**Kick-off: satellite-guided robotic lawn mower**

Our customer is a consumer garden brand. It sells the mower under its own name and has it built under contract, 20,000 a year. Owners of lawns up to 1,000 m² want them kept short without laying a boundary wire.

**Work**
- Mow 1,000 m² within 12 hours, charging included.
- Run 2.5 h per charge from an 18 V battery, at a mean draw of 70 W.
- Cut at least 180 mm wide and travel at 0.4 m/s or more.
- Cutting height from 35 to 60 mm, set from the phone or on the mower.
- Climb 40% on grass.
- See toys and pets and steer round them, at dusk too.

**Fits with**
- The brand's dock, entered nose first. Its two contacts are 52 mm apart, 148 mm above the lawn, and give 21 V at 3 A.
- The brand's base station, which sends position corrections at 868 MHz.

**Size and handling**
- At most 500 mm wide, 750 mm long and 280 mm high, so that it passes between beds and under the dock's roof.
- At most 13 kg. One person carries it by one hand, and the hold must take three times its weight.
- The owner changes worn cutting edges with one common hand tool.

**Safety**
- IEC 60335-2-107 applies.
- The cutter stands still within 2 s of a stop command, a lift or a tilt.
- Touching an obstacle must register at no more than 30 N.

**Environment**
- Outdoors all season, in sun, rain and wet clippings, up to 40 °C. Protection to IP46; owners will hose it down.

Processes and suppliers are open. Please come back with a layout, the sums behind it, and a verdict on each line above.

The designer's answer:

**What the lawn asks**

I start with the area, because the minimum figures don't add up to it. A 180 mm cut at 0.4 m/s, with 30% lost to overlap and turns, mows 0.18 × 0.4 × 3,600 × 0.7 = 181 m²/h. That is 5.5 h of mowing, so three outings with two charges of about 4 h between them if it always leaves the dock full, and the 12 hours are gone. With 210 mm and 0.5 m/s I get 265 m²/h: 3.8 h of mowing, one charge, about 8 h in all.

The energy is 70 W × 2.5 h = 175 Wh. Ten 21700 cells, five in series and two in parallel, give 18 V × 10 Ah = 180 Wh.

I plan for 11.5 kg. On a 40% slope (21.8°) the pull is 11.5 × 9.81 × 0.37 = 42 N, plus about 10 N of rolling drag. On two wheels of 110 mm radius that is 52 × 0.11 / 2 = 2.9 N m each.

**Big wheels first**

Two driven wheels and two casters steer by wheel speed alone. The question is which pair leads. Rear drive grips better uphill, since the load shifts onto it. But then 96 mm casters meet every root first. To roll over a 20 mm root, a 96 mm wheel needs a push of 1.4 times its load; a 220 mm wheel needs 0.7. The dock decides too: with the axle 164 mm behind the contacts, a degree of heading error swings them 3 mm, against 9 mm with the axle at the tail. So the drive goes in front, and the battery lies ahead of the axle to load it.

I estimate three quarters of the weight on the driven wheels. On the slope that leaves 79 − 13 = 66 N there to push 46 N (the slope's 42 plus the casters' drag), which needs a friction of 0.7. The tyres therefore carry two staggered rows of 18 lugs.

Each wheel has a 42 mm planetary gearmotor, 100:1, rated at 4.5 N m and 9 N m at peak, against the 2.9 needed. At 43 rpm it gives 0.5 m/s. An outboard 6901 bearing sits beside the wheel. The shaft is weakest at the root of its 10 mm hexagon. There it carries 45 N at 20 mm and, in a turn, 32 N sideways at the tyre's foot, 110 mm below: (900 + 3,520) / 104 = 42.5 MPa. The peak torque adds 9,000 / 188 = 48 MPa of shear; together that is √(42.5² + 3 × 48²) = 93 MPa, against a yield of at least 235 for plain steel. The notch there and fatigue aren't in the sum and have to be worked out.

**One dry room**

I could seal the outer shell, but it has openings for lamps, camera, keys and wheels. Instead the shell only sheds water, apart from its sealed lamps, camera and console, and a tub with a lid inside it stays dry. Its main joint is one flat ring of 4.5 mm sponge cord, squeezed to 3 mm. The axles get lip seals, the caster stems rubber caps, and the shell's four cables plug into sealed M12 sockets in the lid. The battery has its own bay, open downward, under a steel strap and a gasketed hatch.

**The cutter and its 40 mm**

A rigid bar of 210 × 40 × 2 mm would store about 24 J at 3,000 rpm and pass a stone's blow straight to the shaft. Three loose blades of 2.5 g carry about 1 J each and fold back under the disc. So I use a 184 mm disc with swinging blades, driven directly by an 80 W motor. Of the 70 W, electronics and travel take about 25, which leaves at most 45 / 314 = 0.14 N m for grass; the motor is rated at 0.25. It bolts metal to metal onto a die-cast aluminium flange, which hands its heat to the air that the disc stirs.

Changing the cutting height by moving the body on its wheels would lift most of 113 N. Moving only the cutter lifts about 11 N. The motor's cup slides on two 8 mm rods, and a rubber bellows closes the gap to the tub. One sleeve locates the cup at 8.2 mm; the other is 8.5, so that an error of 0.3 mm in the rods' spacing doesn't jam it. If a stone catches the shield, the wheels push about 60 N before they slip. At a 96 mm lever that is 5.8 N m, or 115 MPa if one rod took it all. The blow at full speed, which the cup's plastic arms pass on to the rods, is to be tested.

An M8 screw locks by its own friction. A 0.08 N m gearmotor drives it through 17 and 33 teeth: 0.155 N m, good for roughly 190 N. I rate it at 100 N against an estimated need of 50. It moves 3.2 mm/s, so the full stroke takes 12 s.

Height is where this stack bites: cup, steel bridge, gears and lid reach 206.5 mm, and the console sits above that. The stop button tops out at 254 mm.

**Touching, lifting, stopping**

The bumper stands 28 mm ahead of the sill and slides 20 mm. Two springs of 0.9 N/mm, preloaded by 9 mm, give 2 × 0.9 × 13 = 23 N at the 4 mm where the switches trip. The mower carries 1.4 J at full speed. Springs and tyre grip can absorb about 1.6 J over the stroke, with hardly anything left for delay, so the brakes' delay has to be worked out, and the stroke lengthened or the speed cut to suit.

Each caster drops 10 mm when lifted, and its magnet leaves a Hall switch after 6. Both must drop before the hardware trips, so a hollow under one doesn't stop the blade. A raised front is seen by the inertial sensor, backed by a tilt switch at 35°. Below the slope's 21.8°, though, the sensor can take a lifted nose for a climb, so the front needs a lift switch like the casters'; how the driven wheels can drop without spoiling their seals has to be worked out. Guarding switches conduct at rest, so a broken wire reads as tripped.

Depth sensor, emitter and colour camera share one window above the nose, with a lamp on each side below. The satellite antenna lies in the tail, well away from the wheel and blade motors and under plastic only.

**Making it**

At 20,000 a year the housings are injection moulded, mostly 2.5 to 3 mm thick with 1° draft and rounded inside corners. Hood, body and console are ASA for the sun; tub, lid and hatch sit in the shade and are ABS. Wheel hubs, axle housings, disc and motor cup are PA6-GF30 for stiffness. The bumper is PP, which takes knocks. The tub parts at its flange and needs slides for both motor seats and for the fittings in front. Bridge, strap, antenna plate and blades are stamped. The disc's hub is turned, so that bore and seat run true. Motors, battery, bearings and optics are bought.

Assembly builds up from the tub: rods, bellows and screw, then the cup from above and the disc from below, then drives, casters and boards. The lid closes it. The shell is built aside, plugged in and held by six screws from below; bumper and wheels go on last. The blade motor's cable has a loop for the stroke. For service, the battery comes out downward after eight screws, and the shell lifts off after six screws and four plugs.

**Against the brief**

- Area: met on paper, about 8 h. Run time: met at a 70 W draw with new cells, 2.57 h, with no reserve for ageing: a loss of 3% makes it a miss, so the pack needs more capacity; the draw itself is to be tested.
- Cut: met, 210 mm wide and 30 to 70 mm high, set by the motor from the keys or the phone. Speed: met, 0.5 m/s.
- Slope: torque met; grip on wet grass to be tested, and front drive is the weaker choice there. I can't count on a friction of 0.7 in the wet; if the lugs slip, more weight must go onto the driven wheels.
- Steering round toys and pets: to be tested, at dusk too.
- Dock: met for the contacts' places, 52 mm apart at 148 mm; they lie 51 mm behind the bumper's face, so the dock's reach over the bumper is to be tested. Its 21 V suits five cells of 4.2 V; the brand must tell us whether it limits the current, which the mower can only switch off. Base station: an 868 MHz radio is fitted; range to be tested.
- Size: met as drawn, 450 × 675 × 254 mm; to be checked with the switch strips asked for below. Mass: 11.5 kg estimated without those strips, the guard comb, the front lift switch and the stronger battery, to be weighed with them; what they add also eats into the bumper's 1.6 J.
- Carrying: a ribbed grip inside the tail, with a rib of the body at each end; three times the weight, 340 N at 11.5 kg and 383 N at the 13 kg allowed, is to be tested.
- Blade change: met with a 3 mm hex key, though the screws need fresh threadlocker. An owner may forget it and a blade could fly off, so each set of blades comes with new screws, their locking patch already on; putting the old ones back still carries that risk, so the inserts need a locking thread of their own.
- Obstacle force: missed on the sides and tail, where a touch doesn't work the bumper; met by calculation for a push from the front, 23 N; corner hits are to be tested. Both sides and the tail need a switch strip that trips below 30 N; the width limit leaves 25 mm a side for it, and the bumper must widen with it, or the strip's front ends would meet obstacles first. How the strips pass the wheels, and how their cables reach the dry room, has to be worked out. Cutter stop: missed for a nose raised to less than 21.8° above level, which can go unseen (facing down a 40% slope, that is a lift of up to 43.6°); otherwise estimated at 1.6 s, or 1.9 s after a lift, which must last 0.3 s to count; to be tested. The 1.9 s leaves out the casters' fall and is too near the limit, so the 0.3 s must be shortened. IEC 60335-2-107: missed for reach under the skirt, whose foot is 48 mm up; the rest is to be tested. The blades pass 120 mm inside it, within a child's reach, so a lower guard comb must close the way to them all round, yet leave the tail's grip free for a hand; its place, height and spacing have to be worked out, and it may snag on roots.
- IP46: to be tested. I doubt the grommets, and the battery's lead passes into the dry room through a bare hole, so a leaking hatch would wet the electronics; that hole needs a sealed lead-through, and the grommets a sealant.
- Sun and 40 °C: to be tested. The bumper's PP stands sun less well than ASA and must be a UV-stabilised grade, and the blade motor's driver gives off its heat inside the closed tub, whose temperature has to be worked out.

Two more compromises are mine. The caster and lead-screw bearings sit in seats left as moulded, and some will be loose; each bearing is shut in both ways, but the wear of its seat is to be tested. The optics gasket depends on a bracket that gives a little; the squeeze that remains is still to be calculated.

The model that follows doesn't yet have the front lift switch, the switch strips with their wider bumper, the guard comb or the other changes named above, and I won't release it until all of them are in.

design.py (build123d, millimetres) builds the pieces and their assembly, and ends with product, the parts list, where each made piece names the folder of its shop programs. Its other words: bodies: what moves as one, the first standing still; joins: how the copies of a body hold; joints: a tree, each at 0 in the pose drawn; holds_by: the pair that keeps a setting, or hand, or load; lifted: off the floor for this move; stops: copies that meet at the end of a range; couples: gears, screws, belts and cables; rolls: how it runs on the floor; springs: their two ends; cables: drawn only; order: each copy with the way it comes from, and how far; show: about six seconds of the product at work; along: threaded on before the wire is fixed; slings: cloth or cord fast to two bodies; yearly: how many are made in a year; spec: the ratings, loads, sizes and flows of such a product; drives: what moves each axis; tools: tool points with their payload; unit: two parts of one bought reducer or screw. Part 1 of 4:

FILE: design.py
"""Satellite-guided robotic lawn mower: two driven wheels in front, two casters behind, one cutting disc.

x runs across, y rearward from the drive axle, z up from the lawn. The large mouldings are built in this frame.
"""

import functools
import math

from build123d import *


# ---- Mouldings and their screws
WALL, THIN, RIB, DRAFT = 3, 2.5, 1.8, 1
COVE, THIN_COVE, RIB_COVE = 1.5, 1.2, 0.8  # radii of inside corners: between walls, between thin walls, at the roots of ribs
SHUT_OFF = 4  # the lean of a window's edge where cavity and core shut on each other
BOSS_D, PILOT_D, CLEAR_D = 8.4, 3.1, 4.4  # for tapping screws of 3.9
SMALL_BOSS_D, SMALL_PILOT_D, SMALL_CLEAR_D = 6.4, 2.3, 3.3  # for tapping screws of 2.9
TINY_BOSS_D, TINY_PILOT_D, TINY_CLEAR_D = 5, 1.7, 2.4  # for tapping screws of 2.2
PCB = 1.6
GASKET_T, GASKET_GAP = 2, 1.35  # closed-cell sponge, squeezed by a third

# ---- Skin: side profiles (y, z) from the nose over the top to the tail, one every SKIN_STEP outward from the middle
SKIN_STEP = 38
SKIN_ROWS = [
    [(-184, 100), (-182, 125), (-180, 150), (-177, 176), (-174, 189), (-161, 195), (-120, 212), (-70, 231), (-10, 244), (60, 246), (140, 245), (220, 241), (300, 231), (370, 216), (425, 194), (458, 160), (474, 100)],
    [(-183, 100), (-181, 125), (-179, 150), (-176, 176), (-173, 189), (-160, 195), (-119, 212), (-69, 231), (-10, 244), (60, 246), (140, 245), (220, 241), (300, 231), (370, 216), (425, 194), (458, 160), (474, 100)],
    [(-180, 100), (-178, 125), (-176, 150), (-173, 176), (-170, 189), (-157, 194), (-116, 210), (-67, 229), (-9, 242), (60, 245), (140, 244), (220, 239), (300, 229), (370, 215), (424, 193), (457, 159), (473, 100)],
    [(-175, 100), (-173, 125), (-171, 150), (-168, 176), (-165, 189), (-152, 194), (-112, 208), (-64, 224), (-8, 236), (60, 240), (140, 238), (220, 233), (299, 224), (368, 211), (421, 190), (454, 157), (470, 100)],
    [(-167, 100), (-165, 125), (-163, 150), (-160, 175), (-156, 189), (-143, 194), (-106, 209), (-60, 225), (-6, 234), (60, 236), (140, 232), (220, 226), (297, 217), (364, 205), (414, 186), (446, 154), (464, 100)],
    [(-158, 100), (-156, 125), (-154, 149), (-149, 171), (-140, 188), (-124, 204), (-97, 221), (-56, 235), (-5, 239), (60, 237), (140, 230), (220, 221), (294, 211), (355, 198), (400, 180), (431, 150), (452, 100)],
    [(-146, 100), (-144, 125), (-142, 148), (-137, 168), (-129, 185), (-115, 201), (-90, 218), (-52, 230), (-4, 235), (58, 233), (138, 223), (216, 208), (286, 194), (340, 180), (380, 163), (410, 138), (434, 100)],
]
HOOD_GAP = 0.5
BODY_OUT = WALL + HOOD_GAP  # depths under the skin
BODY_IN = BODY_OUT + WALL
NOSE_R = 690  # of nose, sill and bumper in plan

# ---- Hood
HOOD_HALF, HOOD_REAR, HOOD_CORNER = 203, 433, 88
HOOD_BROW = [(0, 174.5), (149, 176, 22), (170.5, 139, 12), (204.5, 139, 13), (204.5, 170)]  # front edge (x, z), with its fang
HOOD_SCREWS = [(140, -70), (160, 90), (160, 280), (90, 395)]  # each side
HOOD_BOSS = 17

# ---- Body: fascia, fenders and skirt
SKIRT_Z, SKIRT_HALF, TAIL_Y, TAIL_CORNER = 48, 225, 460, 110
WAIST_Z, SKIRT_FLARE, FENDER_DRAFT = 138, 2.4, 0.6
BEAD, BEAD_H = 1, 8  # round the skirt's foot; SKIRT_HALF and TAIL_Y are over it
SILL = [(119, -187), (125, -186.7), (143, -173.8)]  # z, y in the middle
ARCH_R = 116
BODY_WINDOW, BODY_TOP = (66, 44, 232), 241  # half width, front and rear; the land of the sprue; under the hood
BODY_POSTS = [(172, -118), (178, 140), (158, 391)]  # each side

# ---- Sensor pod: sections (half widths front and rear, y and z in front, y and z behind, corner radius)
POD_ROWS = [(72, 59, -170, 186, -85, 220, 18), (66, 55, -164, 192.5, -90, 223, 16), (60.5, 51, -160, 197.5, -95, 226, 15), (57.5, 49, -158, 205, -99, 228.5, 14), (54.5, 47, -157, 216, -103, 231, 13),
            (51, 45, -156, 227, -107, 233.5, 13), (46.5, 42, -155, 233.5, -111, 235.6, 12), (41, 38, -153, 236.3, -115, 236.7, 11), (35, 33, -149, 237, -119, 237, 9)]
POD_BASE = [(-69.5, -166, 14), (69.5, -166, 14), (57, -87, 16), (-57, -87, 16)]
POD_Z, POD_SCREW = 181, (75, -119)
WINDOW_W, WINDOW_H, WINDOW_Z, WINDOW_Y, WINDOW_RIM = 50, 25, 218.5, -156.5, 1.2
OPTICS_Y, OPTICS_DEPTH, OPTICS_PITCH, OPTICS_SCREW_X = -152, 19, 12.3, 12
OPTICS_FACE, OPTICS_EYES, OPTICS_GASKET_T, GLASS_SEAT = (45, 20.4), ((10.5, 12.5), 8, 13.5), 4, 2  # the openings of depth sensor, emitter and camera

# ---- Headlights and charging recess
LAMP = [(80, 175, 1.5), (91, 160.5, 2), (158, 160.5, 1), (148.5, 175, 14)]  # right one (x, z)
LAMP_BEVEL = (3.3, -167.3, -169.8)  # at its inner end: the width, and y of the foot and of the lip
LAMP_X, LAMP_Z, LAMP_BOARD_Y, LAMP_SCREW, LAMP_BOARD = 118, 168, -147, 21, (52, 12)
LAMP_COVER, LAMP_BACK, COVER_T = [(-39.5, 7.8, 2), (-27.5, -8.3, 3), (41.5, -8.3, 2), (31, 7.8, 15)], -140.5, 1.5  # about the lamp's middle
RECESS_HALF, RECESS_Z0, RECESS_Z1 = 53, 135, 160.5
RECESS_FRONT, RECESS_BACK, RECESS_VEE = -168, -158, (6.8, 19.4, 32.6, 45.5)
CONTACT_X, CONTACT_W, CONTACT_H, CONTACT_T, CONTACT_Z = 26, 12, 22, 0.61, 148
CONTACT_RISE, CONTACT_SCREW, CONTACT_SCREW_Z = 11, 13, 142
CARRIER_BACK, CARRIER_SCREW = -153, (63, 137)

# ---- Bumper
BUMPER_HALF, BUMPER_Y, BUMPER_DEPTH, BUMPER_CHAMFER = 219, -215, 33, 7  # it leads the sill by 8 more than its stroke
BUMPER_Z = (73.5, 83.5, 106, 116)
BUMPER_GROOVES = (89.8, 95.5, 101.2)
COMB_COUNT, COMB_PITCH, COMB_Z, COMB_BACK = 8, 33.8, 64.5, 10  # a ramp leads from the lower chamfer down to each tooth's tip, which stands back from the face
COMB_W = 4.5  # the thickest wall that moulds
BUMPER_TRAVEL, BUMPER_TRIP, BUMPER_GUIDE, SLOT_PLAY, BUMPER_MID = 20, 4, (129.5, -118), 0.5, 95
ARM_X, ARM_END, ARM_Z = (102, 140), -70, (73.6, 76.8)
BUMPER_SPRING_X, BUMPER_SPRING_Y = 62, (BUMPER_Y + 6.5, -136)

# ---- Rear grip
GRIP_HALF, GRIP_H, GRIP_DEPTH, GRIP_RIBS, GRIP_PITCH, GRIP_SCREW_X = 75, 20.5, 19, 12, 11, 44
TAIL_RIB_X, TAIL_RIB_T, TAIL_RIB_DRAFT = GRIP_HALF + 1.8, 1, 0.55  # a rib of the body at each end of the grip, and its thickness at the foot
TAIL_RIB_EDGE = [(440, SKIRT_Z), (408, 165), (356, 214)]  # its free edge (y, z), from the skirt's foot past the lid into the roof

# ---- Console and stop button
CONSOLE_HALF, CONSOLE_Y, CONSOLE_TOP, CONSOLE_STEP = 60, (50, 226), 250.5, (245, 84)
TRAY_Z, TRAY_HOLE_D, TRAY_DRAINS_Y, TRAY_DRAIN_L = 222, 16, (74, 202), 24
CONSOLE_SCREWS = [(42, 65), (52, 141), (52, 217)]  # the first pair stands under the stop button's well
STOP_HALF, STOP_Y, STOP_L, STOP_TOP, STOP_Z, STOP_FLOOR = 47, 81, 46, 254, 240, 234
STOP_HINGE, STOP_TAIL, EAR_X, EAR_T, EAR_R, PIN_D, PIN_L, PIN_X = (108.5, 238), 5, 44.9, 3.8, 3.4, 2.5, 16, 43.5
STOP_POST_X, STOP_POST_D, STOP_GUIDE_L, STOP_SWAY, DRAIN_D = 30, 6.4, 5.5, 0.5, 12.6
STOP_LEG, STOP_MAGNET_Z, STOP_HALL_Y = 66, 229, 82.6
WELL_COVES = (1, 0.6)  # radii round the floor of the button's well, and under its rim, where the gap in front leaves no room for more
PANEL_Z, PANEL_Y, PANEL_SIZE, PANEL_SCREWS = 238, 162, (90, 88), (80, 76)
KEYS_X, KEY_Y, KEY_D = (-30, -10, 10, 30), 186, 11
DISPLAY_Y, DISPLAY_SIZE, LAMPS_X, LAMPS_Y = 148, (58, 30), (-8, 8), 171
RAIN_X, RAIN_Y = 5, 215

# ---- Drive wheels
AXLE_Z, WHEEL_X, TYRE_W = 110, 198.75, 42.5
TYRE_R, ROOT_R, RIM_R, LUGS, LUG_TIP, LUG_ROOT = 110, 103, 100, 18, 6, 18
WHEEL_POSE = 1
WEB_Z, WHEEL_SEAT, SHAFT_D, SHAFT_HEX = 8, -1, 12, 10  # along the axle from the tyre's middle
TRIM_R, TRIM_TOP, TRIM_HOOK_R, TRIM_BARB, SPOKES = 90, 20, 76, 0.6, 5

# ---- Casters
CASTER_X, CASTER_Y, TRAIL = 114, 350, 30
CASTER_R, CASTER_W, CASTER_RIM_R, SIPES = 48, 46, 41, 18
STEM_D, STEM_ARM, STEM_BEND, STEM_CROSS_Z, STEM_TOP = 8, 37, 10, 104, 181
CASTER_BEARING_Z, CASTER_SCREW_R, CASTER_DROP = 5, 28, 10
BUSH_D, BUSH_FLANGE, BUSH_HEAD, BUSH_BARB, CASTER_TUBE = (12.6, 12), 2, 3, 0.45, (126, 156)
COLLAR_D, COLLAR_W, STEM_THREAD, TUBE_D, CAP_SIZE = 16, 8, 12, 18.6, (17.5, 36, 1.2)

# ---- Tub and lid
TUB_HALF, TUB_Y, TUB_CORNER, FLOOR_Z, RIM_Z = 152, (-135, 385), 35, 77, 150
FLANGE_W, TONGUE, SEAL_ROOF, SEAL_H = 14, 3, 156, 4.5
LID_SCREWS = [(161, -70), (161, 50), (161, 160), (161, 260), (161, 345), (90, -144), (60, 394)]
DECK_R, DECK_Z, STEP_Y, STEP_Z = 118, 100, 258, 126  # the floor rises over the disc, and again over the casters
SEAT_X, SEAT_BORE, SEAT_SCREW, SEAT_PLATE = 162, 46, 24, 4
LID_Z, TOWER_Z, SHOULDER_Z, HEADROOM_Z, DOME_Z, LID_ROUND = 171, 187.5, 189, 192, 206.5, 6
HEADROOM, TOWER = (104, -84, 66), (133, CASTER_Y - 20, CASTER_Y + 20)  # half width, front and rear: over the main board's plugs; over the casters and their Hall boards
SHOULDER, DOME = (60, 100, 200), [(16, 35, 9), (16, 176, 6), (88, 176, 20), (88, 270, 24)]  # over the motor cup; over its cable and the height drive
GROMMET_D, CHARGE_GROMMET_Z, CHARGE_WIRE = 12, 136, (1.5, 2.2)
CABLE_D, LAMP_CABLE_D, MOTOR_CABLE_D, PACK_CABLE_D = 4, 3, 6, 3.4  # a motor's cable has three cores of 0.75 mm2 and five of 0.14; the battery's leads are 2.5 mm2
LID_SOCKETS, VENT = [(-123, -35), (123, -35), (123, 15), (123, 60)], (-70, 312)  # both lamps, the optics, the panel
SOCKET_THREAD, SOCKET_SHANK, SOCKET_NOSE, PLUG_OUTLET = 16, 9, (4, 14), (20, 25)  # M12 connectors, IEC 61076-2-101

# ---- Battery
BAY_Y, BAY_SIZE, BAY_Z, PACK_SIZE, PACK_LEAD = -71, (114.5, 76.5), 126, (112, 74, 48), (-30, -98)
STRAP_SCREW, STRAP_W, STRAP_T = 66, 18, 1.21
HATCH_SIZE, HATCH_SEAL = (182, 114), (158, 90, 5)
HATCH_SCREWS = [(-85, -108), (85, -108), (-85, -34), (85, -34), (0, -122), (0, -20)]

# ---- Wheel drives
GEARBOX_D, GEARBOX_L, MOTOR_L, GEARBOX_RATIO, GEARBOX_PCD, NOSE_L = 42, 55, 55, 100, 35, 15
AXLE_DRILL, AXLE_BORE = 23.5, 23.97  # the reamed seat of the 6901 bearing

# ---- Cutter, drawn at its highest
DISC_Y, CUT_Z, CUT_TRAVEL = 150, 70, 40
BLADES, BLADE_PIVOT_R, BLADE_L, BLADE_W, BLADE_T, BLADE_EYE, BLADE_HOLE, BLADE_BEVEL = 3, 79, 35, 18, 0.61, 9, 6.4, 20
BLADE_SHOULDER, BLADE_HEAD, BLADE_SHANK = (6, 0.9), (11, 2.6), 7
DISC_R, DISC_SEAT, DISC_SCREW_R = 92, 80, 14.5
HUB_D, HUB_T, HUB_BOSS_D, HUB_Z, SPINDLE_D, KEY_W = 40, 5, 16, (76.5, 89), 8, 2
SHIELD_R, SHIELD_Z, CUP_Z, CUP_R, CUP_TOP = 113.5, 89.2, 93, 34.5, 174
CUTTER_D, CUTTER_L, CUTTER_PCD, CUTTER_O_RING = 57, 52, 40, 50
FLANGE_R, FLANGE_SEAT, FLANGE_GATE, RIM_SCREW_R, RIM_BOSS_Z = (24.7, 27, 44, 60), 91.2, 59.5, 53, 83  # radii of the motor flange's boss, shoulder, bellows seat and rim
WELL_R, WELL_Z, CLAMP_Z, CLAMP_SCREW_R, BELLOWS_R, BELLOWS_FOLDS = 53, 122, 123.3, 61.5, (38, 51.5), 3
CLAMP_T, CLAMP_HOLE_D = 3.42, 3.5

# ---- Height drive
ROD, ROD_D, ROD_L, SLEEVE_R, SLEEVE_Z = (52, 50), 8, 80, 7.7, (154, 182)  # the rods' and the screw's places count from the disc's axis
SLEEVE_BORES = (8.2, 8.5)  # one sleeve locates the cup; the other is wider, for the error in the rods' pitch
CUP_ARM, CUP_ARM_TOP = [(58, 47), (31, 0), (15, 25), (48, 52)], SLEEVE_Z[1] - 1  # a channel, open below, joins each sleeve to the cup's collar
LEAD_Y, LEAD_D, LEAD_PITCH, LEAD_Z, LEAD_JOURNALS = 70, 8, 1.25, (105, 110, 180.7, 187, 195.5), (5, 6)
LEAD_FLAT, NUT_D, NUT_L, NUT_FLANGE = 2.2, 12, 12, (16, 2)
MODULE, GEAR_TEETH, PINION_TEETH, GEAR_W, PINION_L, BACKLASH = 1, 33, 17, 4, 5.5, 0.16
PINION_Y = LEAD_Y + MODULE * (GEAR_TEETH + PINION_TEETH) / 2
BRIDGE_HALF, BRIDGE_Y, BRIDGE_T, BRIDGE_FOOT, BRIDGE_SCREWS, BRIDGE_R = 66, (40, 104), 1.9, (86, 114), [(78, 50), (78, 94)], 2
LIFT_MOTOR, LIFT_SCREW_X, HOME_MAGNET_Y = (25, 50), 8.5, -62

# ---- Boards, sensors and antenna
MAIN_AT, MAIN_SIZE = (0, -14, 138), (160, 142)
MAIN_SCREWS = [(50, -78), (50, -40), (30, 50)]
MAIN_PLUGS = {"battery": (-36, -70), "thermistor": (-52, -66), "charge": (2, -77), "vision": (73, -52), "right wheel": (73, -8), "left wheel": (-73, -8), "right lift": (74, 30), "left lift": (-74, 30),
              "right lamp": (60, -79), "left lamp": (-60, -79), "right bumper": (71, -79), "left bumper": (-71, -79),
              "panel": (55, 50), "height": (-55, 50), "blade": (0, 48), "home": (-52, 36), "antenna": (56, 24), "radio": (-74.5, -22.5)}
PANEL_PLUGS = {"main": (41, 160), "stop": (0, 125), "rain": (0, 200)}
TRAY_CABLE = PANEL_PLUGS["main"]
# Every Hall switch conducts above 6.8 mT and lets go below 0.5. Those that guard conduct at rest, so that a broken wire trips them.
# With N35 magnets the field at rest is 9 mT at the stop button, 12 at the bumper and 13 at the casters; it is gone after 2.5 of 5, 4 of 20 and 6 of 10 mm. Home has 25 mT at the end of the stroke
HALL_SIZE, HALL_SCREW, HALL_Y, BLOCK_MAGNET = (30, 18), 11, 6.8, (10, 4, 5)
HOME_AT, LIFT_HALL, BUMPER_HALL = (0, 79.5, 123), (92.5, 170.3), (109, -117, 85)
RADIO_AT, RADIO_SIZE = (-100, 290), (79, 10)
VISION_AT, VISION_SIZE, VISION_SCREWS = (116, -73, 92), (56, 70), (44, 56)
ANTENNA_AT, ANTENNA_PLATE, ANTENNA_SCREWS, PLATE_T = (0, 320, 139), 100, 86, 0.76
BRACKET_T, BRACKET_R, BRACKET_W, BRACKET_Y = 1.9, 2, 36, (-129, -108)


# ---- Shapes that many pieces use

def slope(degrees):
    return math.tan(math.radians(degrees))


def polar(radius, degrees, x=0, y=0):
    return x + radius * math.cos(math.radians(degrees)), y + radius * math.sin(math.radians(degrees))


def both(places):
    """Each place, and its mirror image on the left."""
    return [(side * x, *rest) for x, *rest in places for side in (-1, 1)]


def mirrored(half):
    """A closed outline from its right half, which runs from front to rear."""
    return half + [(-x, *rest) for x, *rest in reversed(half) if x]


def rect(x0, x1, y0, y1, r=0):
    return [(x0, y0, r), (x1, y0, r), (x1, y1, r), (x0, y1, r)]


def centred(width, length, r=0, x=0, y=0):
    return rect(x - width / 2, x + width / 2, y - length / 2, y + length / 2, r)


def contour(corners, inset=0, z=0):
    """A closed outline through corners (x, y, radius), moved inward by inset."""
    if sum(a[0] * b[1] - a[1] * b[0] for a, b in zip(corners, corners[1:] + corners[:1])) < 0:
        corners = corners[::-1]
    bends = []
    for a, b, c in zip(corners[-1:] + corners[:-1], corners, corners[1:] + corners[:1]):
        u, v = Vector(b[0] - a[0], b[1] - a[1]).normalized(), Vector(c[0] - b[0], c[1] - b[1]).normalized()
        turn, inward = math.atan2(u.cross(v).Z, u.dot(v)), Vector(-u.Y - v.Y, u.X + v.X).normalized()
        corner, sign = Vector(b[0], b[1], z) + inward * (inset / math.cos(turn / 2)), math.copysign(1, turn)
        r = max(b[2] - sign * inset, 0.3) if len(b) > 2 and b[2] else 0
        run = r * math.tan(abs(turn) / 2)
        bends.append((corner - u * run, corner + inward * (sign * r * (1 / math.cos(turn / 2) - 1)), corner + v * run))
    edges = []
    for bend, following in zip(bends, bends[1:] + bends[:1]):
        if (bend[2] - bend[0]).length > 1e-6:
            edges.append(Edge.make_three_point_arc(*bend))
        if (following[0] - bend[2]).length > 1e-6:
            edges.append(Edge.make_line(bend[2], following[0]))
    return Wire(edges)


def stack(corners, levels):
    """One outline carried through levels (z, inset), with straight walls between them."""
    return Solid.make_loft([contour(corners, inset, z) for z, inset in levels], ruled=True)


def prism(corners, z0, z1, draft=0, inset=0):
    """An outline carried from z0 to z1; it narrows toward z1 by the draft."""
    if not draft:
        return Solid.extrude(Face(contour(corners, inset, z0)), (0, 0, z1 - z0))
    return stack(corners, [(z0, inset), (z1, inset + abs(z1 - z0) * slope(draft))])


def turned(profile):
    """A profile of corners (r, z, radius) revolved about Z."""
    return Solid.revolve(Plane.XZ * Face(contour(profile)), 360, Axis.Z)


def peg(d, z0, z1, draft=0):
    """A round of diameter d at z0, which narrows toward z1 by the draft."""
    return turned([(0, z0), (d / 2, z0), (d / 2 - abs(z1 - z0) * slope(draft), z1), (0, z1)])


def pilot(d, z0, z1):
    """A cored hole from its mouth at z0, with a lead-in."""
    lead = math.copysign(0.5, z1 - z0)
    return turned([(0, z0), (d / 2 + 0.5, z0), (d / 2, z0 + lead), (d / 2 - abs(z1 - z0) * slope(0.52), z1), (0, z1)])


def tube(outer, bore, z0, z1):
    return turned(rect(bore / 2, outer / 2, z0, z1))


def hexagon(across, r=0):
    return [(*polar(across / math.sqrt(3), 60 * k), r) for k in range(6)]


def grid(width, length, x=0, y=0):
    return [corner[:2] for corner in centred(width, length, 0, x, y)]


def flatted(d, flat, z0, z1):
    """A round with a flat at that distance from its axis, toward +x."""
    return (peg(d, z0, z1) - prism(rect(flat, d, -d, d), z0 - 1, z1 + 1)).solid()


def magnet_seat(d, height, depth):
    """The cored seat in which a disc magnet is bonded, with its mouth at z = 0."""
    r = d / 2
    return turned([(0, 0), (r + 0.4, 0), (r + 0.1, 0.5), (r + 0.08, height), (r - 0.6, height), (r - 0.6 - depth * slope(0.55), depth), (0, depth)])


def sharp(part, where=lambda point: True, inside=True, least=53):
    """The edges of a piece's inside corners, or of its outside ones, that turn by more than the least angle and whose middle passes the test."""
    sides, found = {}, []
    for face in part.faces():
        for edge in face.edges():
            sides.setdefault(edge, []).append((face, edge))
    for edge in part.edges():
        if len(sides[edge]) == 2 and where(middle := edge @ 0.5):
            (first, run), (second, _) = sides[edge]
            turn = first.normal_at(middle).cross(second.normal_at(middle)).dot(run % 0.5)
            if (-turn if inside else turn) > math.sin(math.radians(least)):
                found.append(edge)
    return found


def at_height(*heights):
    return lambda point: any(abs(point.Z - z) < 0.01 for z in heights)


def eased(solid, r, end=-1):
    """A solid with its upper rim rounded, or with end = 0 its lower one."""
    return solid.fillet(r, solid.edges().group_by(Axis.Z)[end])


def from_front(solid):
    """A solid drawn in (x, z) and along -y, stood up."""
    return Plane.XZ * solid


def from_side(solid):
    """A solid drawn in (y, z) and along x, stood up."""
    return Plane.YZ * solid


def folded(path, thickness, radii):
    """The section of a bent strip whose one face follows path; the metal lies on its left. radii: inside, at each bend."""
    ways = [(Vector(b) - Vector(a)).normalized() for a, b in zip(path, path[1:])]
    near, far = [], []
    for point, u, v, r in zip(path, ways[:1] + ways, ways + ways[-1:], (0, *radii, 0)):
        other = Vector(point) + Vector(-u.Y - v.Y, u.X + v.X) * (thickness / (1 + u.dot(v)))
        left = u.cross(v).Z > 0
        near.append((*point, r and r + thickness * left))
        far.append((other.X, other.Y, r and r + thickness * (not left)))
    return near + far[::-1]


# ---- The skin and the forms that follow it

@functools.cache
def skin(depth):
    """All that lies more than depth under the hood's outer surface."""
    rows = SKIN_ROWS[:0:-1] + SKIN_ROWS
    spans = len(rows[0]) - 3
    sections = []
    for i, row in enumerate(rows):
        x, left, right = (i - len(SKIN_ROWS) + 1) * SKIN_STEP, max(i - 1, 0), min(i + 1, len(rows) - 1)
        poles = []
        for k, point in enumerate(row):
            along = sum(((Vector(b) - Vector(a)).normalized() for a, b in zip(row[max(k - 1, 0):k + 1], row[max(k - 1, 0) + 1:k + 2])), Vector()).normalized()
            inward = Vector(along.Y, -along.X)
            lean = (Vector(rows[right][k]) - Vector(rows[left][k])).dot(inward) / (SKIN_STEP * (right - left))
            moved = Vector(point) + inward * (depth * math.hypot(1, lean))
            poles.append(Vector(x, moved.X, moved.Y))
        top = Edge.make_bspline(poles, [0] * 3 + list(range(spans + 1)) + [spans] * 3, 3)
        below = [poles[-1], Vector(x, 490, 20), Vector(x, -192, 20), poles[0]]
        sections.append(Wire([top, *(Edge.make_line(a, b) for a, b in zip(below, below[1:]))]))
    return Solid.make_loft(sections)


@functools.cache
def skin_z(x, y):
    """The skin's height over a place, in whole millimetres."""
    return round(max(point.Z for point, _ in skin(0).find_intersection_points(Axis((abs(x), y, 0), (0, 0, 1)))))


def nose_y(x, middle):
    return middle + NOSE_R - math.sqrt(NOSE_R ** 2 - x * x)


def nose(middle, half, corner, back, z):
    """An outline with the nose's curve in front, round front corners and a straight back."""
    centre = Vector(0, middle + NOSE_R, z)
    hub = Vector(half - corner, centre.Y - math.sqrt((NOSE_R - corner) ** 2 - (half - corner) ** 2), z)
    out = (hub - centre).normalized()
    right = [hub + out * corner, hub + (out + Vector(1, 0)).normalized() * corner, hub + Vector(corner, 0), Vector(half, back, z)]
    left = [Vector(-p.X, p.Y, z) for p in right]
    return Wire([Edge.make_three_point_arc(left[0], (0, middle, z), right[0]), Edge.make_three_point_arc(*right[:3]), Edge.make_line(*right[2:]),
                 Edge.make_line(right[3], left[3]), Edge.make_line(left[3], left[2]), Edge.make_three_point_arc(*left[2::-1])])


SKIRT = mirrored([(SKIRT_HALF, -230), (SKIRT_HALF, TAIL_Y, TAIL_CORNER)])


def body_form(inset):
    """The body as a solid without its bead, moved inward by inset."""
    foot = BEAD + inset
    waist = foot + (WAIST_Z - SKIRT_Z) * slope(SKIRT_FLARE)
    plan = stack(SKIRT, [(SKIRT_Z - 10, foot - 10 * slope(SKIRT_FLARE)), (WAIST_Z, waist), (WAIST_Z + 120, waist + 120 * slope(FENDER_DRAFT))])
    levels = [(SILL[0][0] - 6, SILL[0][1] - 0.3), *SILL[1:]]
    sill = Solid.make_loft([nose(y + inset * 1.15, SKIRT_HALF - 1 - inset, 18 - inset, -100, z) for z, y in levels], ruled=True)
    return (skin(BODY_OUT + inset) + sill) & plan


def body_underside():
    """What lies under the body's lower edge: sill, wheel arch and skirt."""
    sill_z = SILL[0][0]
    start = Vector(-math.sqrt(ARCH_R ** 2 - (sill_z - AXLE_Z) ** 2), sill_z)
    end = Vector(-start.X, sill_z)
    rest = [end, Vector(ARCH_R + 6, SKIRT_Z), Vector(520, SKIRT_Z), Vector(520, 0), Vector(-250, 0), Vector(-250, sill_z), start]
    side = Wire([Edge.make_three_point_arc(start, (0, AXLE_Z + ARCH_R), end), *(Edge.make_line(a, b) for a, b in zip(rest, rest[1:]))])
    return from_side(Solid.extrude(Pos(0, 0, -270) * Face(side), (0, 0, 540)))


def under_brow():
    """What lies under the hood's front edge."""
    return from_front(prism(mirrored([(240, 10), (240, HOOD_BROW[-1][1]), *HOOD_BROW[::-1]]), 95, 250))


def nose_openings():
    """Both headlight openings with their bevels, and the charging recess."""
    width, foot, lip = LAMP_BEVEL
    shapes = [LAMP, [(-x, z, r) for x, z, r in LAMP], rect(-RECESS_HALF, RECESS_HALF, RECESS_Z0, RECESS_Z1, 5)]
    bevel = [(4, foot), (0, foot), (-width, lip), (-width, -250), (4, -250)]
    bevels = [Solid.make_loft([contour([(side * (x + u), y) for u, y in bevel], 0, z) for x, z, _ in LAMP[:2]], ruled=True) for side in (-1, 1)]
    return [from_front(prism(shape, 140, 250)) for shape in shapes] + bevels


GRIP_PLACE = Pos(0, TAIL_Y - BEAD - WALL, SKIRT_Z) * Rot(SKIRT_FLARE, 0, 0)


GRIP_SCREWS = [GRIP_PLACE * Pos(x, WALL, GRIP_H / 2) * Rot(-90, 0, 0) for x in (-GRIP_SCREW_X, GRIP_SCREW_X)]


def grip_holes():
    """Countersunk, so that the heads lie flush with the tail."""
    holes = []
    for place in GRIP_SCREWS:
        through = Pos(place.position) * from_front(turned([(0, 8), (2.3, 8), (2.3, -0.5), (5.3, -0.5), (5.3, -60), (0, -60)]))
        holes.append((through + place * turned([(0, -2.2), (1.65, -2.2), (4.85, 1), (0, 1)])).solid())
    return holes


def pod_hump(inset):
    sections = []
    for k, (front, rear, y0, z0, y1, z1, r) in enumerate(POD_ROWS):
        before, after = POD_ROWS[max(k - 1, 0)], POD_ROWS[min(k + 1, len(POD_ROWS) - 1)]
        rise = Vector(before[0] - after[0], after[3] + after[5] - before[3] - before[5]).normalized()
        run = Vector(0, y1 - y0, z1 - z0)
        plane = Plane((0, y0, z0 - inset * (1 if k > len(POD_ROWS) - 3 else rise.X)), (1, 0, 0), Vector(1, 0, 0).cross(run))
        sections.append(plane * contour(mirrored([(front, 0, r), (rear, run.length, r)]), inset * max(rise.Y, 0.6)))
    return Solid.make_loft(sections)


def window_opening():
    return from_front(prism(centred(WINDOW_W, WINDOW_H, 2.5, 0, WINDOW_Z), 150, 220))


CONSOLE = rect(-CONSOLE_HALF, CONSOLE_HALF, *CONSOLE_Y, 10)
CONSOLE_Z = TRAY_Z + GASKET_GAP
STOP_POSTS, STOP_DRAINS = both([(STOP_POST_X, STOP_Y)]), both([(STOP_POST_X, STOP_Y + STOP_SWAY)])
STOP_LEG_SIZE = (BLOCK_MAGNET[0] + 3.2, BLOCK_MAGNET[1] + 3.2)
STOP_SUMP = centred(STOP_LEG_SIZE[0] + 1.8, STOP_LEG_SIZE[1] + 2.4, 1, 0, STOP_LEG + STOP_SWAY)  # the magnet's leg swings in it


def tray_drains():
    """Windows in the foot of the console's pocket; the rain in the gap round the console runs off through them."""
    return [prism(centred(7, TRAY_DRAIN_L, 0, x, y), TRAY_Z - WALL - 1, TRAY_Z + 4, SHUT_OFF) for x, y in both([(CONSOLE_HALF + 3, y) for y in TRAY_DRAINS_Y])]


# ---- Shell

def make_hood():
    seats = [(x, y, skin_z(x, y) - HOOD_BOSS) for x, y in both(HOOD_SCREWS)]
    with BuildPart() as hollow:
        add(skin(WALL))
        add(eased(prism(CONSOLE, TRAY_Z - WALL, 260, -DRAFT, -WALL - 0.4), THIN_COVE + WALL, 0), mode=Mode.SUBTRACT)
        with Locations(*seats, *both([(*POD_SCREW, POD_Z + WALL)])):
            add(peg(BOSS_D, 0, 40, -DRAFT), mode=Mode.SUBTRACT)
        fillet(sharp(hollow.part, lambda point: point.Z > POD_Z + 2 * WALL and abs(point.X) < HOOD_HALF, False), THIN_COVE)
    with BuildPart() as hood:
        add(skin(0))
        add(prism(mirrored([(HOOD_HALF, -220), (HOOD_HALF, HOOD_REAR, HOOD_CORNER)]), 130, 260), mode=Mode.INTERSECT)
        add(hollow.part, mode=Mode.SUBTRACT)
        add(under_brow(), mode=Mode.SUBTRACT)
        add(prism(POD_BASE, POD_Z, 260, 0, -0.35), mode=Mode.SUBTRACT)
        add(eased(prism(CONSOLE, TRAY_Z, 260, -DRAFT, -0.4), THIN_COVE, 0), mode=Mode.SUBTRACT)
        with Locations(*seats):
            add(pilot(PILOT_D, 0, HOOD_BOSS - 3.5), mode=Mode.SUBTRACT)
        with Locations(*both([(*POD_SCREW, POD_Z + WALL)])):
            add(pilot(PILOT_D, 0, skin_z(*POD_SCREW) - POD_Z - WALL - 3.5), mode=Mode.SUBTRACT)
        with Locations(*both(CONSOLE_SCREWS)):
            add(peg(SMALL_CLEAR_D, TRAY_Z - 5, TRAY_Z + 1), mode=Mode.SUBTRACT)
        with Locations(TRAY_CABLE):
            add(peg(TRAY_HOLE_D, TRAY_Z - 5, TRAY_Z + 1), mode=Mode.SUBTRACT)
        with Locations(*STOP_DRAINS):
            add(peg(DRAIN_D, TRAY_Z - 5, TRAY_Z + 1), mode=Mode.SUBTRACT)
        add([prism(STOP_SUMP, TRAY_Z - 5, TRAY_Z + 1), *tray_drains()], mode=Mode.SUBTRACT)
    return hood.part


def tail_rib(x):
    """Ties the skirt beside the grip to the roof, so that the tail carries the mower."""
    sections = [contour(centred(TAIL_RIB_T + 2 * (z - SKIRT_Z) * slope(TAIL_RIB_DRAFT), TAIL_Y - y, 0, x, (TAIL_Y + y) / 2), 0, z) for y, z in TAIL_RIB_EDGE]
    return Solid.make_loft(sections, ruled=True) & body_form(WALL / 2)


def make_body():
    seats = [(x, y, skin_z(x, y) - HOOD_BOSS) for x, y in both(HOOD_SCREWS)]
    posts = both([(x, y, RIM_Z) for x, y in BODY_POSTS])
    half, front, rear = BODY_WINDOW
    with BuildPart() as hollow:
        add(body_form(WALL))
        add(body_underside())
        with Locations(*seats):
            add(peg(17, -WALL, 30, -2), mode=Mode.SUBTRACT)
        with Locations(*posts):
            add(turned([(0, 0), (BOSS_D / 2, 0), (4.4, 12), (6, 15), (7.5, 100), (0, 100)]), mode=Mode.SUBTRACT)
    with BuildPart() as body:
        add(body_form(0))
        split(bisect_by=Plane.XY.offset(BODY_TOP), keep=Keep.BOTTOM)
        add(stack(SKIRT, [(SKIRT_Z - 1, -slope(SKIRT_FLARE)), (SKIRT_Z + BEAD_H - BEAD, (BEAD_H - BEAD) * slope(SKIRT_FLARE)), (SKIRT_Z + BEAD_H + BEAD, 2.4 * BEAD)]))
        add(hollow.part, mode=Mode.SUBTRACT)
        add(prism(rect(-half, half, front, rear, 15), 180, 260, -DRAFT), mode=Mode.SUBTRACT)
        add(prism(rect(-88, 88, -220, -72, 15), POD_Z - 1.5, 260, -DRAFT), mode=Mode.SUBTRACT)
        fillet(sharp(body.part, lambda point: point.Z > POD_Z), COVE)
        add([tail_rib(x) for x in (-TAIL_RIB_X, TAIL_RIB_X)])
        fillet(sharp(body.part, lambda point: abs(abs(point.X) - TAIL_RIB_X) < WALL and point.Y > TAIL_RIB_EDGE[-1][0]), RIB_COVE)
        add(nose_openings() + grip_holes(), mode=Mode.SUBTRACT)
        with Locations(*seats):
            add(turned([(0, -5), (CLEAR_D / 2, -5), (CLEAR_D / 2, 0), (5.7, 0, THIN_COVE), (6.8, 30), (0, 30)]), mode=Mode.SUBTRACT)
        with Locations(*posts):
            add([pilot(PILOT_D, 0, 12), turned([(0, 14.5), (2.2, 14.5), (3.6, 17), (5.1, 100), (0, 100)])], mode=Mode.SUBTRACT)
    return body.part


def make_pod():
    x, y = POD_SCREW
    with BuildPart() as hollow:
        add([skin(WALL + 1), pod_hump(THIN)])
        add(prism(POD_BASE, POD_Z - 1, 250, FENDER_DRAFT, THIN), mode=Mode.INTERSECT)
        chamfer(sharp(hollow.part, lambda point: POD_Z < point.Z < WINDOW_Z + WINDOW_H / 2, False), THIN_COVE)  # fills the corner between skirt and roof
    with BuildPart() as pod:
        add([skin(0), pod_hump(0)])
        add(prism(POD_BASE, POD_Z, 250, FENDER_DRAFT), mode=Mode.INTERSECT)
        add(prism(centred(2 * x + 14, 18, 6, 0, y), POD_Z, POD_Z + WALL, DRAFT))
        fillet(sharp(pod.part, at_height(POD_Z + WALL)), THIN_COVE)
        add([hollow.part, window_opening()], mode=Mode.SUBTRACT)
        with Locations(*both([POD_SCREW])):
            add(peg(CLEAR_D, POD_Z - 1, POD_Z + 4), mode=Mode.SUBTRACT)
    return pod.part


def make_window_frame():
    with BuildPart() as frame:
        with BuildSketch():
            RectangleRounded(WINDOW_W - 0.1, WINDOW_H - 0.1, 2.5)
            RectangleRounded(WINDOW_W - 2 * WINDOW_RIM, WINDOW_H - 2 * WINDOW_RIM, 1.3, mode=Mode.SUBTRACT)
        extrude(amount=-3)
        with BuildSketch(Plane.XY.offset(-GLASS_SEAT)):  # the ledge on which the glass is bonded
            RectangleRounded(WINDOW_W - 1, WINDOW_H - 1, 2)
            RectangleRounded(WINDOW_W - 2 * WINDOW_RIM - 1.6, WINDOW_H - 2 * WINDOW_RIM - 1.6, 0.8, mode=Mode.SUBTRACT)
        extrude(amount=-1)
    return frame.part


def make_right_lens():
    """Lens and housing in one; the cover is bonded into the rebate of its wall."""
    screws = [(LAMP_X + x, 0, LAMP_Z) for x in (-LAMP_SCREW, LAMP_SCREW)]
    with BuildPart() as face:
        add(skin(BODY_OUT + 1))
        add(from_front(prism(LAMP, 130, 200, 0, 0.2)), mode=Mode.INTERSECT)
    with BuildPart() as wall, Locations((LAMP_X, 0, LAMP_Z)):
        add(from_front(prism(LAMP_COVER, -LAMP_BACK, 180, -0.6, -1.3)))
        add([from_front(prism(LAMP_COVER, -LAMP_BACK, 181, 0.6, 0.8)), from_front(prism(LAMP_COVER, -LAMP_BACK, COVER_T - LAMP_BACK, 0, -0.1))], mode=Mode.SUBTRACT)
    with BuildPart() as behind:
        add(skin(BODY_IN + 2))
        add(wall.part, mode=Mode.SUBTRACT)
        with Locations(*screws):
            add(from_front(peg(TINY_BOSS_D, -LAMP_BOARD_Y, 190, -DRAFT)), mode=Mode.SUBTRACT)
    with BuildPart() as lens:
        add(skin(BODY_IN + 0.1))
        add(from_front(prism(LAMP, 125, 200, 0, -3)), mode=Mode.INTERSECT)
        add(face.part)
        add(behind.part, mode=Mode.SUBTRACT)
        for place, depth in zip(screws, (14, 6.5)):
            with Locations(place):
                add(from_front(pilot(TINY_PILOT_D, -LAMP_BOARD_Y, depth - LAMP_BOARD_Y)), mode=Mode.SUBTRACT)
    return lens.part


def make_left_lens():
    with BuildPart() as lens:
        add(mirror(make_right_lens(), Plane.YZ, mode=Mode.PRIVATE))
    return lens.part


def make_contact_carrier():
    a, b, c, d = RECESS_VEE
    vees = [(a, RECESS_FRONT), (b, RECESS_BACK), (c, RECESS_BACK), (d, RECESS_FRONT), (70, RECESS_FRONT)]
    opening = rect(-RECESS_HALF, RECESS_HALF, RECESS_Z0, RECESS_Z1, 5)
    x, z = CARRIER_SCREW
    screws = both([(CONTACT_X + side * CONTACT_SCREW, 0, CONTACT_SCREW_Z) for side in (-1, 1)])
    with BuildPart() as recess:
        add(from_front(prism(opening, 175, 150, DRAFT)))
        add(prism(mirrored([(70, -190), *vees[::-1]]), 120, 175), mode=Mode.INTERSECT)
        fillet(sharp(recess.part, lambda point: point.Y > RECESS_FRONT - 1, False), RIB_COVE)
    with BuildPart() as back:
        add(from_front(prism(opening, -CARRIER_BACK - 1, 175, DRAFT)))
        add(prism(mirrored([(u, v + WALL) for u, v in vees] + [(70, -140)]), 120, 175), mode=Mode.INTERSECT)
        fillet(sharp(back.part, lambda point: point.Y < CARRIER_BACK, False), THIN_COVE)
        with Locations(*screws):
            add(from_front(peg(TINY_BOSS_D, -CARRIER_BACK, 175, -DRAFT)), mode=Mode.SUBTRACT)
    with BuildPart() as carrier:
        add(from_front(prism(opening, -CARRIER_BACK, 180, DRAFT, -THIN)))
        add(skin(BODY_IN + 0.8), mode=Mode.INTERSECT)
        add(from_front(prism(centred(2 * x + 12, 14, 4, 0, z + 2), -CARRIER_BACK, WALL - CARRIER_BACK, DRAFT)))
        fillet(sharp(carrier.part), THIN_COVE)
        add([recess.part, back.part], mode=Mode.SUBTRACT)
        with Locations(*screws):
            add(from_front(pilot(TINY_PILOT_D, -CARRIER_BACK, 7.5 - CARRIER_BACK)), mode=Mode.SUBTRACT)
        with Locations(*both([(CONTACT_X, 0, CONTACT_Z)])):
            add(from_front(prism(centred(CONTACT_W + 0.4, CONTACT_H + 0.4), 150, 170)), mode=Mode.SUBTRACT)
        with Locations(*both([(x, 0, z)])):
            add(from_front(peg(CLEAR_D, 150, 160)), mode=Mode.SUBTRACT)
    return carrier.part


CONTACT_FOOT, CONTACT_RADII = CONTACT_SCREW + 4, (2, 2.4, 2.4, 2)


def make_contact():
    """A hat section; its feet's front faces lie on y = 0."""
    half = CONTACT_W / 2
    path = [(-CONTACT_FOOT, 0), (-half, 0), (-half, -CONTACT_RISE), (half, -CONTACT_RISE), (half, 0), (CONTACT_FOOT, 0)]
    with BuildPart() as contact:
        add(prism(folded(path, CONTACT_T, CONTACT_RADII), -CONTACT_H / 2, CONTACT_H / 2))
        with BuildSketch(Plane.XZ), Locations(*both([(CONTACT_SCREW, CONTACT_SCREW_Z - CONTACT_Z)])):
            Circle(TINY_CLEAR_D / 2)
        extrude(amount=1, both=True, mode=Mode.SUBTRACT)
    return contact.part


def behind_bumper(offset=0):
    return Solid.extrude(Face(nose(BUMPER_Y + BUMPER_DEPTH - offset, 280, 10, 0, 0)), (0, 0, 200))


BUMPER_MAGNETS = both([(BUMPER_HALL[0], BUMPER_HALL[1] - HALL_Y - BUMPER_TRIP, ARM_Z[1] - BLOCK_MAGNET[2])])


def magnet_pockets():
    """In the tops of the bumper's arms; the tub's floor covers them."""
    width, thickness, _ = BLOCK_MAGNET
    return [prism(centred(width - 0.08, thickness - 0.08, 0, x, y), z, ARM_Z[1] + 1) for x, y, z in BUMPER_MAGNETS]


def make_bumper():
    z0, z1, z2, z3 = BUMPER_Z
    grooves = [step for z in BUMPER_GROOVES for step in ((z - 0.7, 0), (z, 0.7), (z + 0.7, 0))]
    ramp = [(z0 + 3, BUMPER_CHAMFER - 1), (z0 + BUMPER_CHAMFER - COMB_BACK - 1, COMB_BACK)]
    outside = [(z0 - 1, BUMPER_CHAMFER * 1.1), (z1, 0), *grooves, (z2, 0), (z3 + 1, BUMPER_CHAMFER * 1.1)]
    inside = [(z0 + 1, BUMPER_CHAMFER + 2.8), (z1 + 1, WALL), (z2 - 1, WALL), (z3 - 1, BUMPER_CHAMFER + 2.8)]
    rear = -nose_y(BUMPER_HALF, BUMPER_Y + BUMPER_DEPTH) - 1
    face = rect(-BUMPER_HALF, BUMPER_HALF, z0, z3, 2)
    ahead, outer_tooth, slot_r = 10 - BUMPER_Y, (COMB_COUNT - 1) / 2 * COMB_PITCH, BOSS_D / 2 + SLOT_PLAY
    with BuildPart() as arms:  # they slide under the tub; the outer teeth run on as their keels
        with Locations(*both([(sum(ARM_X) / 2, 0)])):
            add(prism(rect((ARM_X[0] - ARM_X[1]) / 2, (ARM_X[1] - ARM_X[0]) / 2, BUMPER_Y, ARM_END, 4), *ARM_Z))
        with Locations(*both([(outer_tooth, 0)])):
            add(prism(rect(0.3 - COMB_W / 2, COMB_W / 2 - 0.3, BUMPER_Y, ARM_END - 2), ARM_Z[0] + 1, COMB_Z + 0.4, DRAFT))
        add([prism(centred(BLOCK_MAGNET[0] + 3.2, BLOCK_MAGNET[1] + 4, 1, x, y), ARM_Z[0] + 1, z - 2, DRAFT) for x, y, z in BUMPER_MAGNETS])
        add(behind_bumper(1), mode=Mode.INTERSECT)
        add(magnet_pockets(), mode=Mode.SUBTRACT)
        with Locations(*both([BUMPER_GUIDE])):
            add(prism(rect(-slot_r, slot_r, -BUMPER_TRAVEL - 1 - BOSS_D / 2, BOSS_D / 2, BOSS_D / 2), z0 - 1, FLOOR_Z), mode=Mode.SUBTRACT)
    with BuildPart() as hollow:
        add(Solid.make_loft([nose(BUMPER_Y + back, BUMPER_HALF - 2, 13, -100, z) for z, back in inside], ruled=True))
        add(from_front(prism(rect(-BUMPER_HALF, BUMPER_HALF, z0 + 0.3, z3, 2), rear - 1, ahead, 0.55, WALL)), mode=Mode.INTERSECT)
        add([from_front(prism(rect(x - 1, x + 1, z0, z3), -nose_y(x, BUMPER_Y), -nose_y(x, BUMPER_Y) - 45, 0.55)) for x, in both([(20,), (outer_tooth,), (180,)])], mode=Mode.SUBTRACT)
    with BuildPart() as bumper:
        add(Solid.make_loft([nose(BUMPER_Y + back, BUMPER_HALF + 1, 16, -100, z) for z, back in outside], ruled=True))
        add(from_front(prism(face, rear, ahead, 0.55)), mode=Mode.INTERSECT)
        for k in range(COMB_COUNT):
            x = (k - (COMB_COUNT - 1) / 2) * COMB_PITCH
            front = nose_y(x, BUMPER_Y)
            tooth = from_front(prism(rect(x - COMB_W / 2, x + COMB_W / 2, COMB_Z, z0 + 2, 0.8), -front - 35, -front - 5, 0.55))
            add(tooth & from_side(prism([(front + back, z) for z, back in ramp] + [(front + COMB_BACK, COMB_Z - 1), (0, COMB_Z - 1), (0, z0 + 3)], x - COMB_W, x + COMB_W)))
        add(behind_bumper(), mode=Mode.SUBTRACT)
        add(hollow.part, mode=Mode.SUBTRACT)
        add(arms.part)
        with Locations(*both([(BUMPER_SPRING_X, 0, BUMPER_MID)])):  # the springs' cups, which take a knock to the tub
            mouth = BUMPER_TRAVEL - BUMPER_SPRING_Y[1]
            add(from_front(peg(18.4, -nose_y(BUMPER_SPRING_X, BUMPER_Y + 1.7), mouth, 0.55)))
            add(from_front(peg(12.8, -BUMPER_SPRING_Y[0], mouth - 1, -0.55)), mode=Mode.SUBTRACT)
    return bumper.part


def make_grip():
    """The ribbed carrying grip inside the tail; its back lies on y = 0."""
    face = rect(-GRIP_HALF, GRIP_HALF, 0, GRIP_H, 1.5)
    screws = both([(GRIP_SCREW_X, 0, GRIP_H / 2)])
    with BuildPart() as grip:
        add(from_front(prism(face, 0, GRIP_DEPTH, 0.6)))
        add(from_front(prism(rect(-GRIP_HALF, GRIP_HALF, 0, GRIP_H), THIN, GRIP_DEPTH + 1, -0.6, 2.3)), mode=Mode.SUBTRACT)
        with Locations(*[((k - (GRIP_RIBS - 1) / 2) * GRIP_PITCH, 0) for k in range(GRIP_RIBS)]):
            add(from_front(prism(rect(-0.8, 0.8, 1, GRIP_H - 1), 1, GRIP_DEPTH, 0.6)))
        fillet(sharp(grip.part), RIB_COVE)
        with Locations(*screws):
            add(from_front(peg(BOSS_D - 1.2, 1, 12, DRAFT)))
            add(from_front(pilot(PILOT_D, 0, 13)), mode=Mode.SUBTRACT)
    return grip.part


# ---- Console

STOP_HALL_Z, STOP_GUIDE_Z = STOP_FLOOR - THIN - 0.2, STOP_FLOOR - STOP_GUIDE_L
STOP_FRONT, STOP_REAR = STOP_Y - STOP_L / 2, STOP_HINGE[0] + STOP_TAIL
STOP_WELL = mirrored([(STOP_HALF + 0.6, STOP_FRONT - 1.6, 8.6), (STOP_HALF + 0.6, STOP_REAR + 0.6, 2)])
STOP_ARM = Vector(STOP_HINGE[0] - STOP_FRONT, STOP_Z - STOP_HINGE[1])
STOP_SWING = round(math.degrees(math.asin((STOP_HINGE[1] - STOP_FLOOR) / STOP_ARM.length) + math.atan2(STOP_ARM.Y, STOP_ARM.X)), 1)  # until its front rim meets the well's floor


def hinge_holes(d):
    """Along the stop button's hinge, from the left and from the right."""
    return [Pos(0, *STOP_HINGE) * from_side(peg(d, side * (EAR_X - EAR_T), side * 90)) for side in (-1, 1)]

def make_console():
    step_z, step_y = CONSOLE_STEP
    roof = CONSOLE_TOP - THIN
    hall = both([(HALL_SCREW, STOP_HALL_Y)])

    def low_front(drop):
        return from_side(prism([(30, step_z - drop), (step_y + drop / 2, step_z - drop, 6), (step_y + 16 + drop / 2, CONSOLE_TOP + 2 - drop), (step_y + 16, 262), (30, 262)], -70, 70))

    with BuildPart() as hollow:
        add(prism(CONSOLE, CONSOLE_Z - 1, roof, DRAFT, THIN))
        fillet(hollow.edges().group_by(Axis.Z)[-1], 1.5)
        add([low_front(THIN), prism(STOP_WELL, STOP_FLOOR - THIN, 255, -DRAFT, -2)], mode=Mode.SUBTRACT)
    with BuildPart() as console:
        add(prism(CONSOLE, CONSOLE_Z, CONSOLE_TOP, DRAFT))
        fillet(console.edges().group_by(Axis.Z)[-1], 4)
        add([low_front(0), hollow.part, prism(STOP_WELL, STOP_FLOOR, 255, -DRAFT)], mode=Mode.SUBTRACT)
        fillet(sharp(console.part, at_height(STOP_FLOOR)), WELL_COVES[0])
        fillet(sharp(console.part), WELL_COVES[1])
        for places, under in ((CONSOLE_SCREWS[:1], STOP_FLOOR - 1), (CONSOLE_SCREWS[1:], roof)):
            with Locations(*both(places)):
                add(peg(SMALL_BOSS_D, TRAY_Z, under + 0.5, -0.6))
                add(pilot(SMALL_PILOT_D, TRAY_Z, under - 0.5), mode=Mode.SUBTRACT)
        with Locations(*both([((STOP_HALF + CONSOLE_HALF) / 2, STOP_HINGE[0])])):  # blocks that carry the hinge pins past the dry room
            add(prism(centred(9.4, 5), roof + 0.5, STOP_HINGE[1] - 2.8, 0.6))
        add(hinge_holes(PIN_D - 0.06), mode=Mode.SUBTRACT)
        add(prism(STOP_SUMP, CONSOLE_Z, STOP_FLOOR - 1, -0.6, -RIB))
        add(prism(STOP_SUMP, CONSOLE_Z, STOP_FLOOR + 1, -0.6), mode=Mode.SUBTRACT)
        with Locations(*grid(*PANEL_SCREWS, 0, PANEL_Y)):
            add(peg(SMALL_BOSS_D, PANEL_Z + PCB, roof + 1, -DRAFT))
        with Locations(*STOP_DRAINS):  # round the stop button's posts; like the sump, each stands on the gasket and drains the well past the dry room
            add(peg(DRAIN_D + 2 * THIN, CONSOLE_Z, STOP_FLOOR - 1, -DRAFT))
            add([peg(DRAIN_D, CONSOLE_Z, STOP_GUIDE_Z, DRAFT), peg(STOP_POST_D + 2 * STOP_SWAY, STOP_GUIDE_Z - 1, STOP_FLOOR + 1), prism(centred(2.4, DRAIN_D - 0.6, 1), STOP_GUIDE_Z - 1, STOP_FLOOR + 1, 0.6)], mode=Mode.SUBTRACT)
        fillet(sharp(console.part, lambda point: at_height(STOP_FLOOR - THIN, roof)(point) and abs(point.X) < STOP_HALF), RIB_COVE)
        with Locations(*grid(*PANEL_SCREWS, 0, PANEL_Y)):
            add(pilot(SMALL_PILOT_D, PANEL_Z + PCB, roof), mode=Mode.SUBTRACT)
        with Locations(*hall):
            add(peg(TINY_BOSS_D + 0.4, STOP_HALL_Z, STOP_FLOOR + 4.5, DRAFT))
            add(pilot(TINY_PILOT_D, STOP_HALL_Z, STOP_FLOOR + 3), mode=Mode.SUBTRACT)
        with BuildSketch(Plane.XY.offset(CONSOLE_TOP)):
            with Locations(*[(x, KEY_Y) for x in KEYS_X]):
                Circle(KEY_D / 2 + 0.3)
            with Locations(*[(x, LAMPS_Y) for x in LAMPS_X]):
                Circle(1.8)
            with Locations((0, DISPLAY_Y)):
                RectangleRounded(*DISPLAY_SIZE, 2)
            with Locations(*both([(RAIN_X, RAIN_Y)])):
                Circle(1.6)
        extrude(amount=-THIN - 0.5, mode=Mode.SUBTRACT)
        with BuildSketch(Plane.XY.offset(CONSOLE_TOP)), Locations((0, DISPLAY_Y)):  # seat of the display's glass
            RectangleRounded(DISPLAY_SIZE[0] + 6.4, DISPLAY_SIZE[1] + 6.4, 3.2)
        extrude(amount=-1, mode=Mode.SUBTRACT)
    return console.part


def make_stop_button():
    """A flap hinged in its low tail, so that it goes down as a whole wherever it is hit."""
    (y, z), roof, step = STOP_HINGE, STOP_TOP - THIN, STOP_Y + STOP_L / 2
    face = mirrored([(STOP_HALF, STOP_FRONT, 8), (STOP_HALF, STOP_REAR, 1.5)])
    width, thickness, height = BLOCK_MAGNET

    def low_tail(drop):
        foot, top = step + 2 - drop * slope(22.5), CONSOLE_TOP - drop
        return from_side(prism([(foot - 10, top + 10), (foot, top, THIN_COVE + drop), (foot + 20, top), (foot + 20, top + 10)], -60, 60))

    with BuildPart() as hollow:
        add(prism([(x, y, max(r, 2 + COVE)) for x, y, r in face], STOP_Z - 1, roof, DRAFT, 2))
        add(low_tail(THIN), mode=Mode.SUBTRACT)
        fillet(sharp(hollow.part, lambda point: point.Z > STOP_Z, False, 40), THIN_COVE)
    with BuildPart() as ear:
        add(prism(centred(EAR_T, 10, 0, 0, y), CONSOLE_TOP - 2, z - 4, 0.6))
        add(from_side(prism([(y - EAR_R, z - EAR_R, EAR_R - 0.1), (y + EAR_R, z - EAR_R, EAR_R - 0.1), (y + EAR_R + 0.2, CONSOLE_TOP), (y - EAR_R - 0.2, CONSOLE_TOP)], -3, 3)), mode=Mode.INTERSECT)
    with BuildPart() as button:
        add(prism(face, STOP_Z, STOP_TOP, 0.6))
        chamfer(button.edges().group_by(Axis.Z)[-1], 1.2)
        add([low_tail(0), hollow.part], mode=Mode.SUBTRACT)
        with Locations(*both([(EAR_X, 0)])):
            add(ear.part)
        add(hinge_holes(PIN_D + 0.2), mode=Mode.SUBTRACT)
        with Locations(*STOP_POSTS):  # they centre the springs and carry the up-stops
            add(peg(STOP_POST_D, roof + 1, STOP_GUIDE_Z, 0.55))
            add(pilot(SMALL_PILOT_D, STOP_GUIDE_Z, roof - 1), mode=Mode.SUBTRACT)
        with Locations((0, STOP_LEG)):  # the magnet's leg
            add(prism(centred(*STOP_LEG_SIZE, 1), STOP_MAGNET_Z, roof + 1, -0.55))
            add([prism(centred(width + 0.1, thickness + 0.1), STOP_MAGNET_Z, STOP_MAGNET_Z + height), prism(centred(width - 1, thickness - 0.6, THIN_COVE), STOP_MAGNET_Z + height, roof, 0.55)], mode=Mode.SUBTRACT)
        fillet(sharp(button.part, at_height(roof)), RIB_COVE)
    return button.part


# ---- Wheels

def lugs(root, tip, root_r, tip_r, width):
    """Two staggered rows of lugs about Z, each drafted from the middle outward."""
    lug = [(root_r - 1, -root / 2), (tip_r, -tip / 2, 0.8), (tip_r, tip / 2, 0.8), (root_r - 1, root / 2)]
    return [Rot(0, 0, 360 / LUGS * (k + row / 2)) * prism(lug, 0, side * width / 2, 0.6) for row, side in enumerate((1, -1)) for k in range(LUGS)]


@functools.cache
def make_wheel_hub():
    """About Z, which points outward; z = 0 is the tyre's middle."""
    half, inner, web = TYRE_W / 2 - 1.5, -TYRE_W / 2 + 1.5, WEB_Z + WALL
    socket = hexagon(SHAFT_HEX - 0.08)  # parallel, and tight on the shaft
    rib = prism(rect(7.5, RIM_R - 2, -1.1, 1.1), WEB_Z + 1, -12, 0.6) - peg(23, WHEEL_SEAT + 1, web)
    with BuildPart() as hub:
        add(turned([(0, inner), (8.6, inner), (9, WHEEL_SEAT, THIN_COVE), (12.6, WHEEL_SEAT, THIN_COVE), (12.9, WEB_Z, COVE), (RIM_R - 3.2, WEB_Z, COVE), (RIM_R - 2.8, -half), (RIM_R - 0.25, -half), (RIM_R, 0),
                    (RIM_R - 0.25, half), (RIM_R - 2.9, half), (RIM_R - 3.2, web, COVE), (10, web), (9.8, WHEEL_SEAT + WALL, COVE), (0, WHEEL_SEAT + WALL)]))
        with PolarLocations(0, 2 * SPOKES, 180 / (2 * SPOKES)):
            add(rib)
        fillet(sharp(hub.part), RIB_COVE)
        add(lugs(4.4, 3.4, RIM_R - 0.5, RIM_R + 4.5, 2 * half - 3))  # teeth that key the tyre
        add([prism(socket, WHEEL_SEAT, inner + 0.8), prism(socket, inner + 0.8, inner, -40), peg(6.6, -5, 5)], mode=Mode.SUBTRACT)
        with PolarLocations(0, SPOKES):  # slots for the trim's hooks
            add(prism(rect(TRIM_HOOK_R, TRIM_HOOK_R + 2.8, -4.4, 4.4), WEB_Z - 1, web + 1), mode=Mode.SUBTRACT)
    return hub.part


def tyre_form():
    half, lip = TYRE_W / 2, RIM_R - 1.5
    with BuildPart() as form:
        add(turned([(lip, -half), (ROOT_R - 0.25, -half), (ROOT_R, 0), (ROOT_R - 0.25, half), (lip, half)]))
        add(lugs(LUG_ROOT + 1.7, LUG_TIP, ROOT_R - 0.4, TYRE_R - 0.05, TYRE_W))
        add(turned([(ROOT_R, half + 0.1), (TYRE_R + 1, half - 2.9), (TYRE_R + 1, half + 0.1)]), mode=Mode.SUBTRACT)
    return form.part
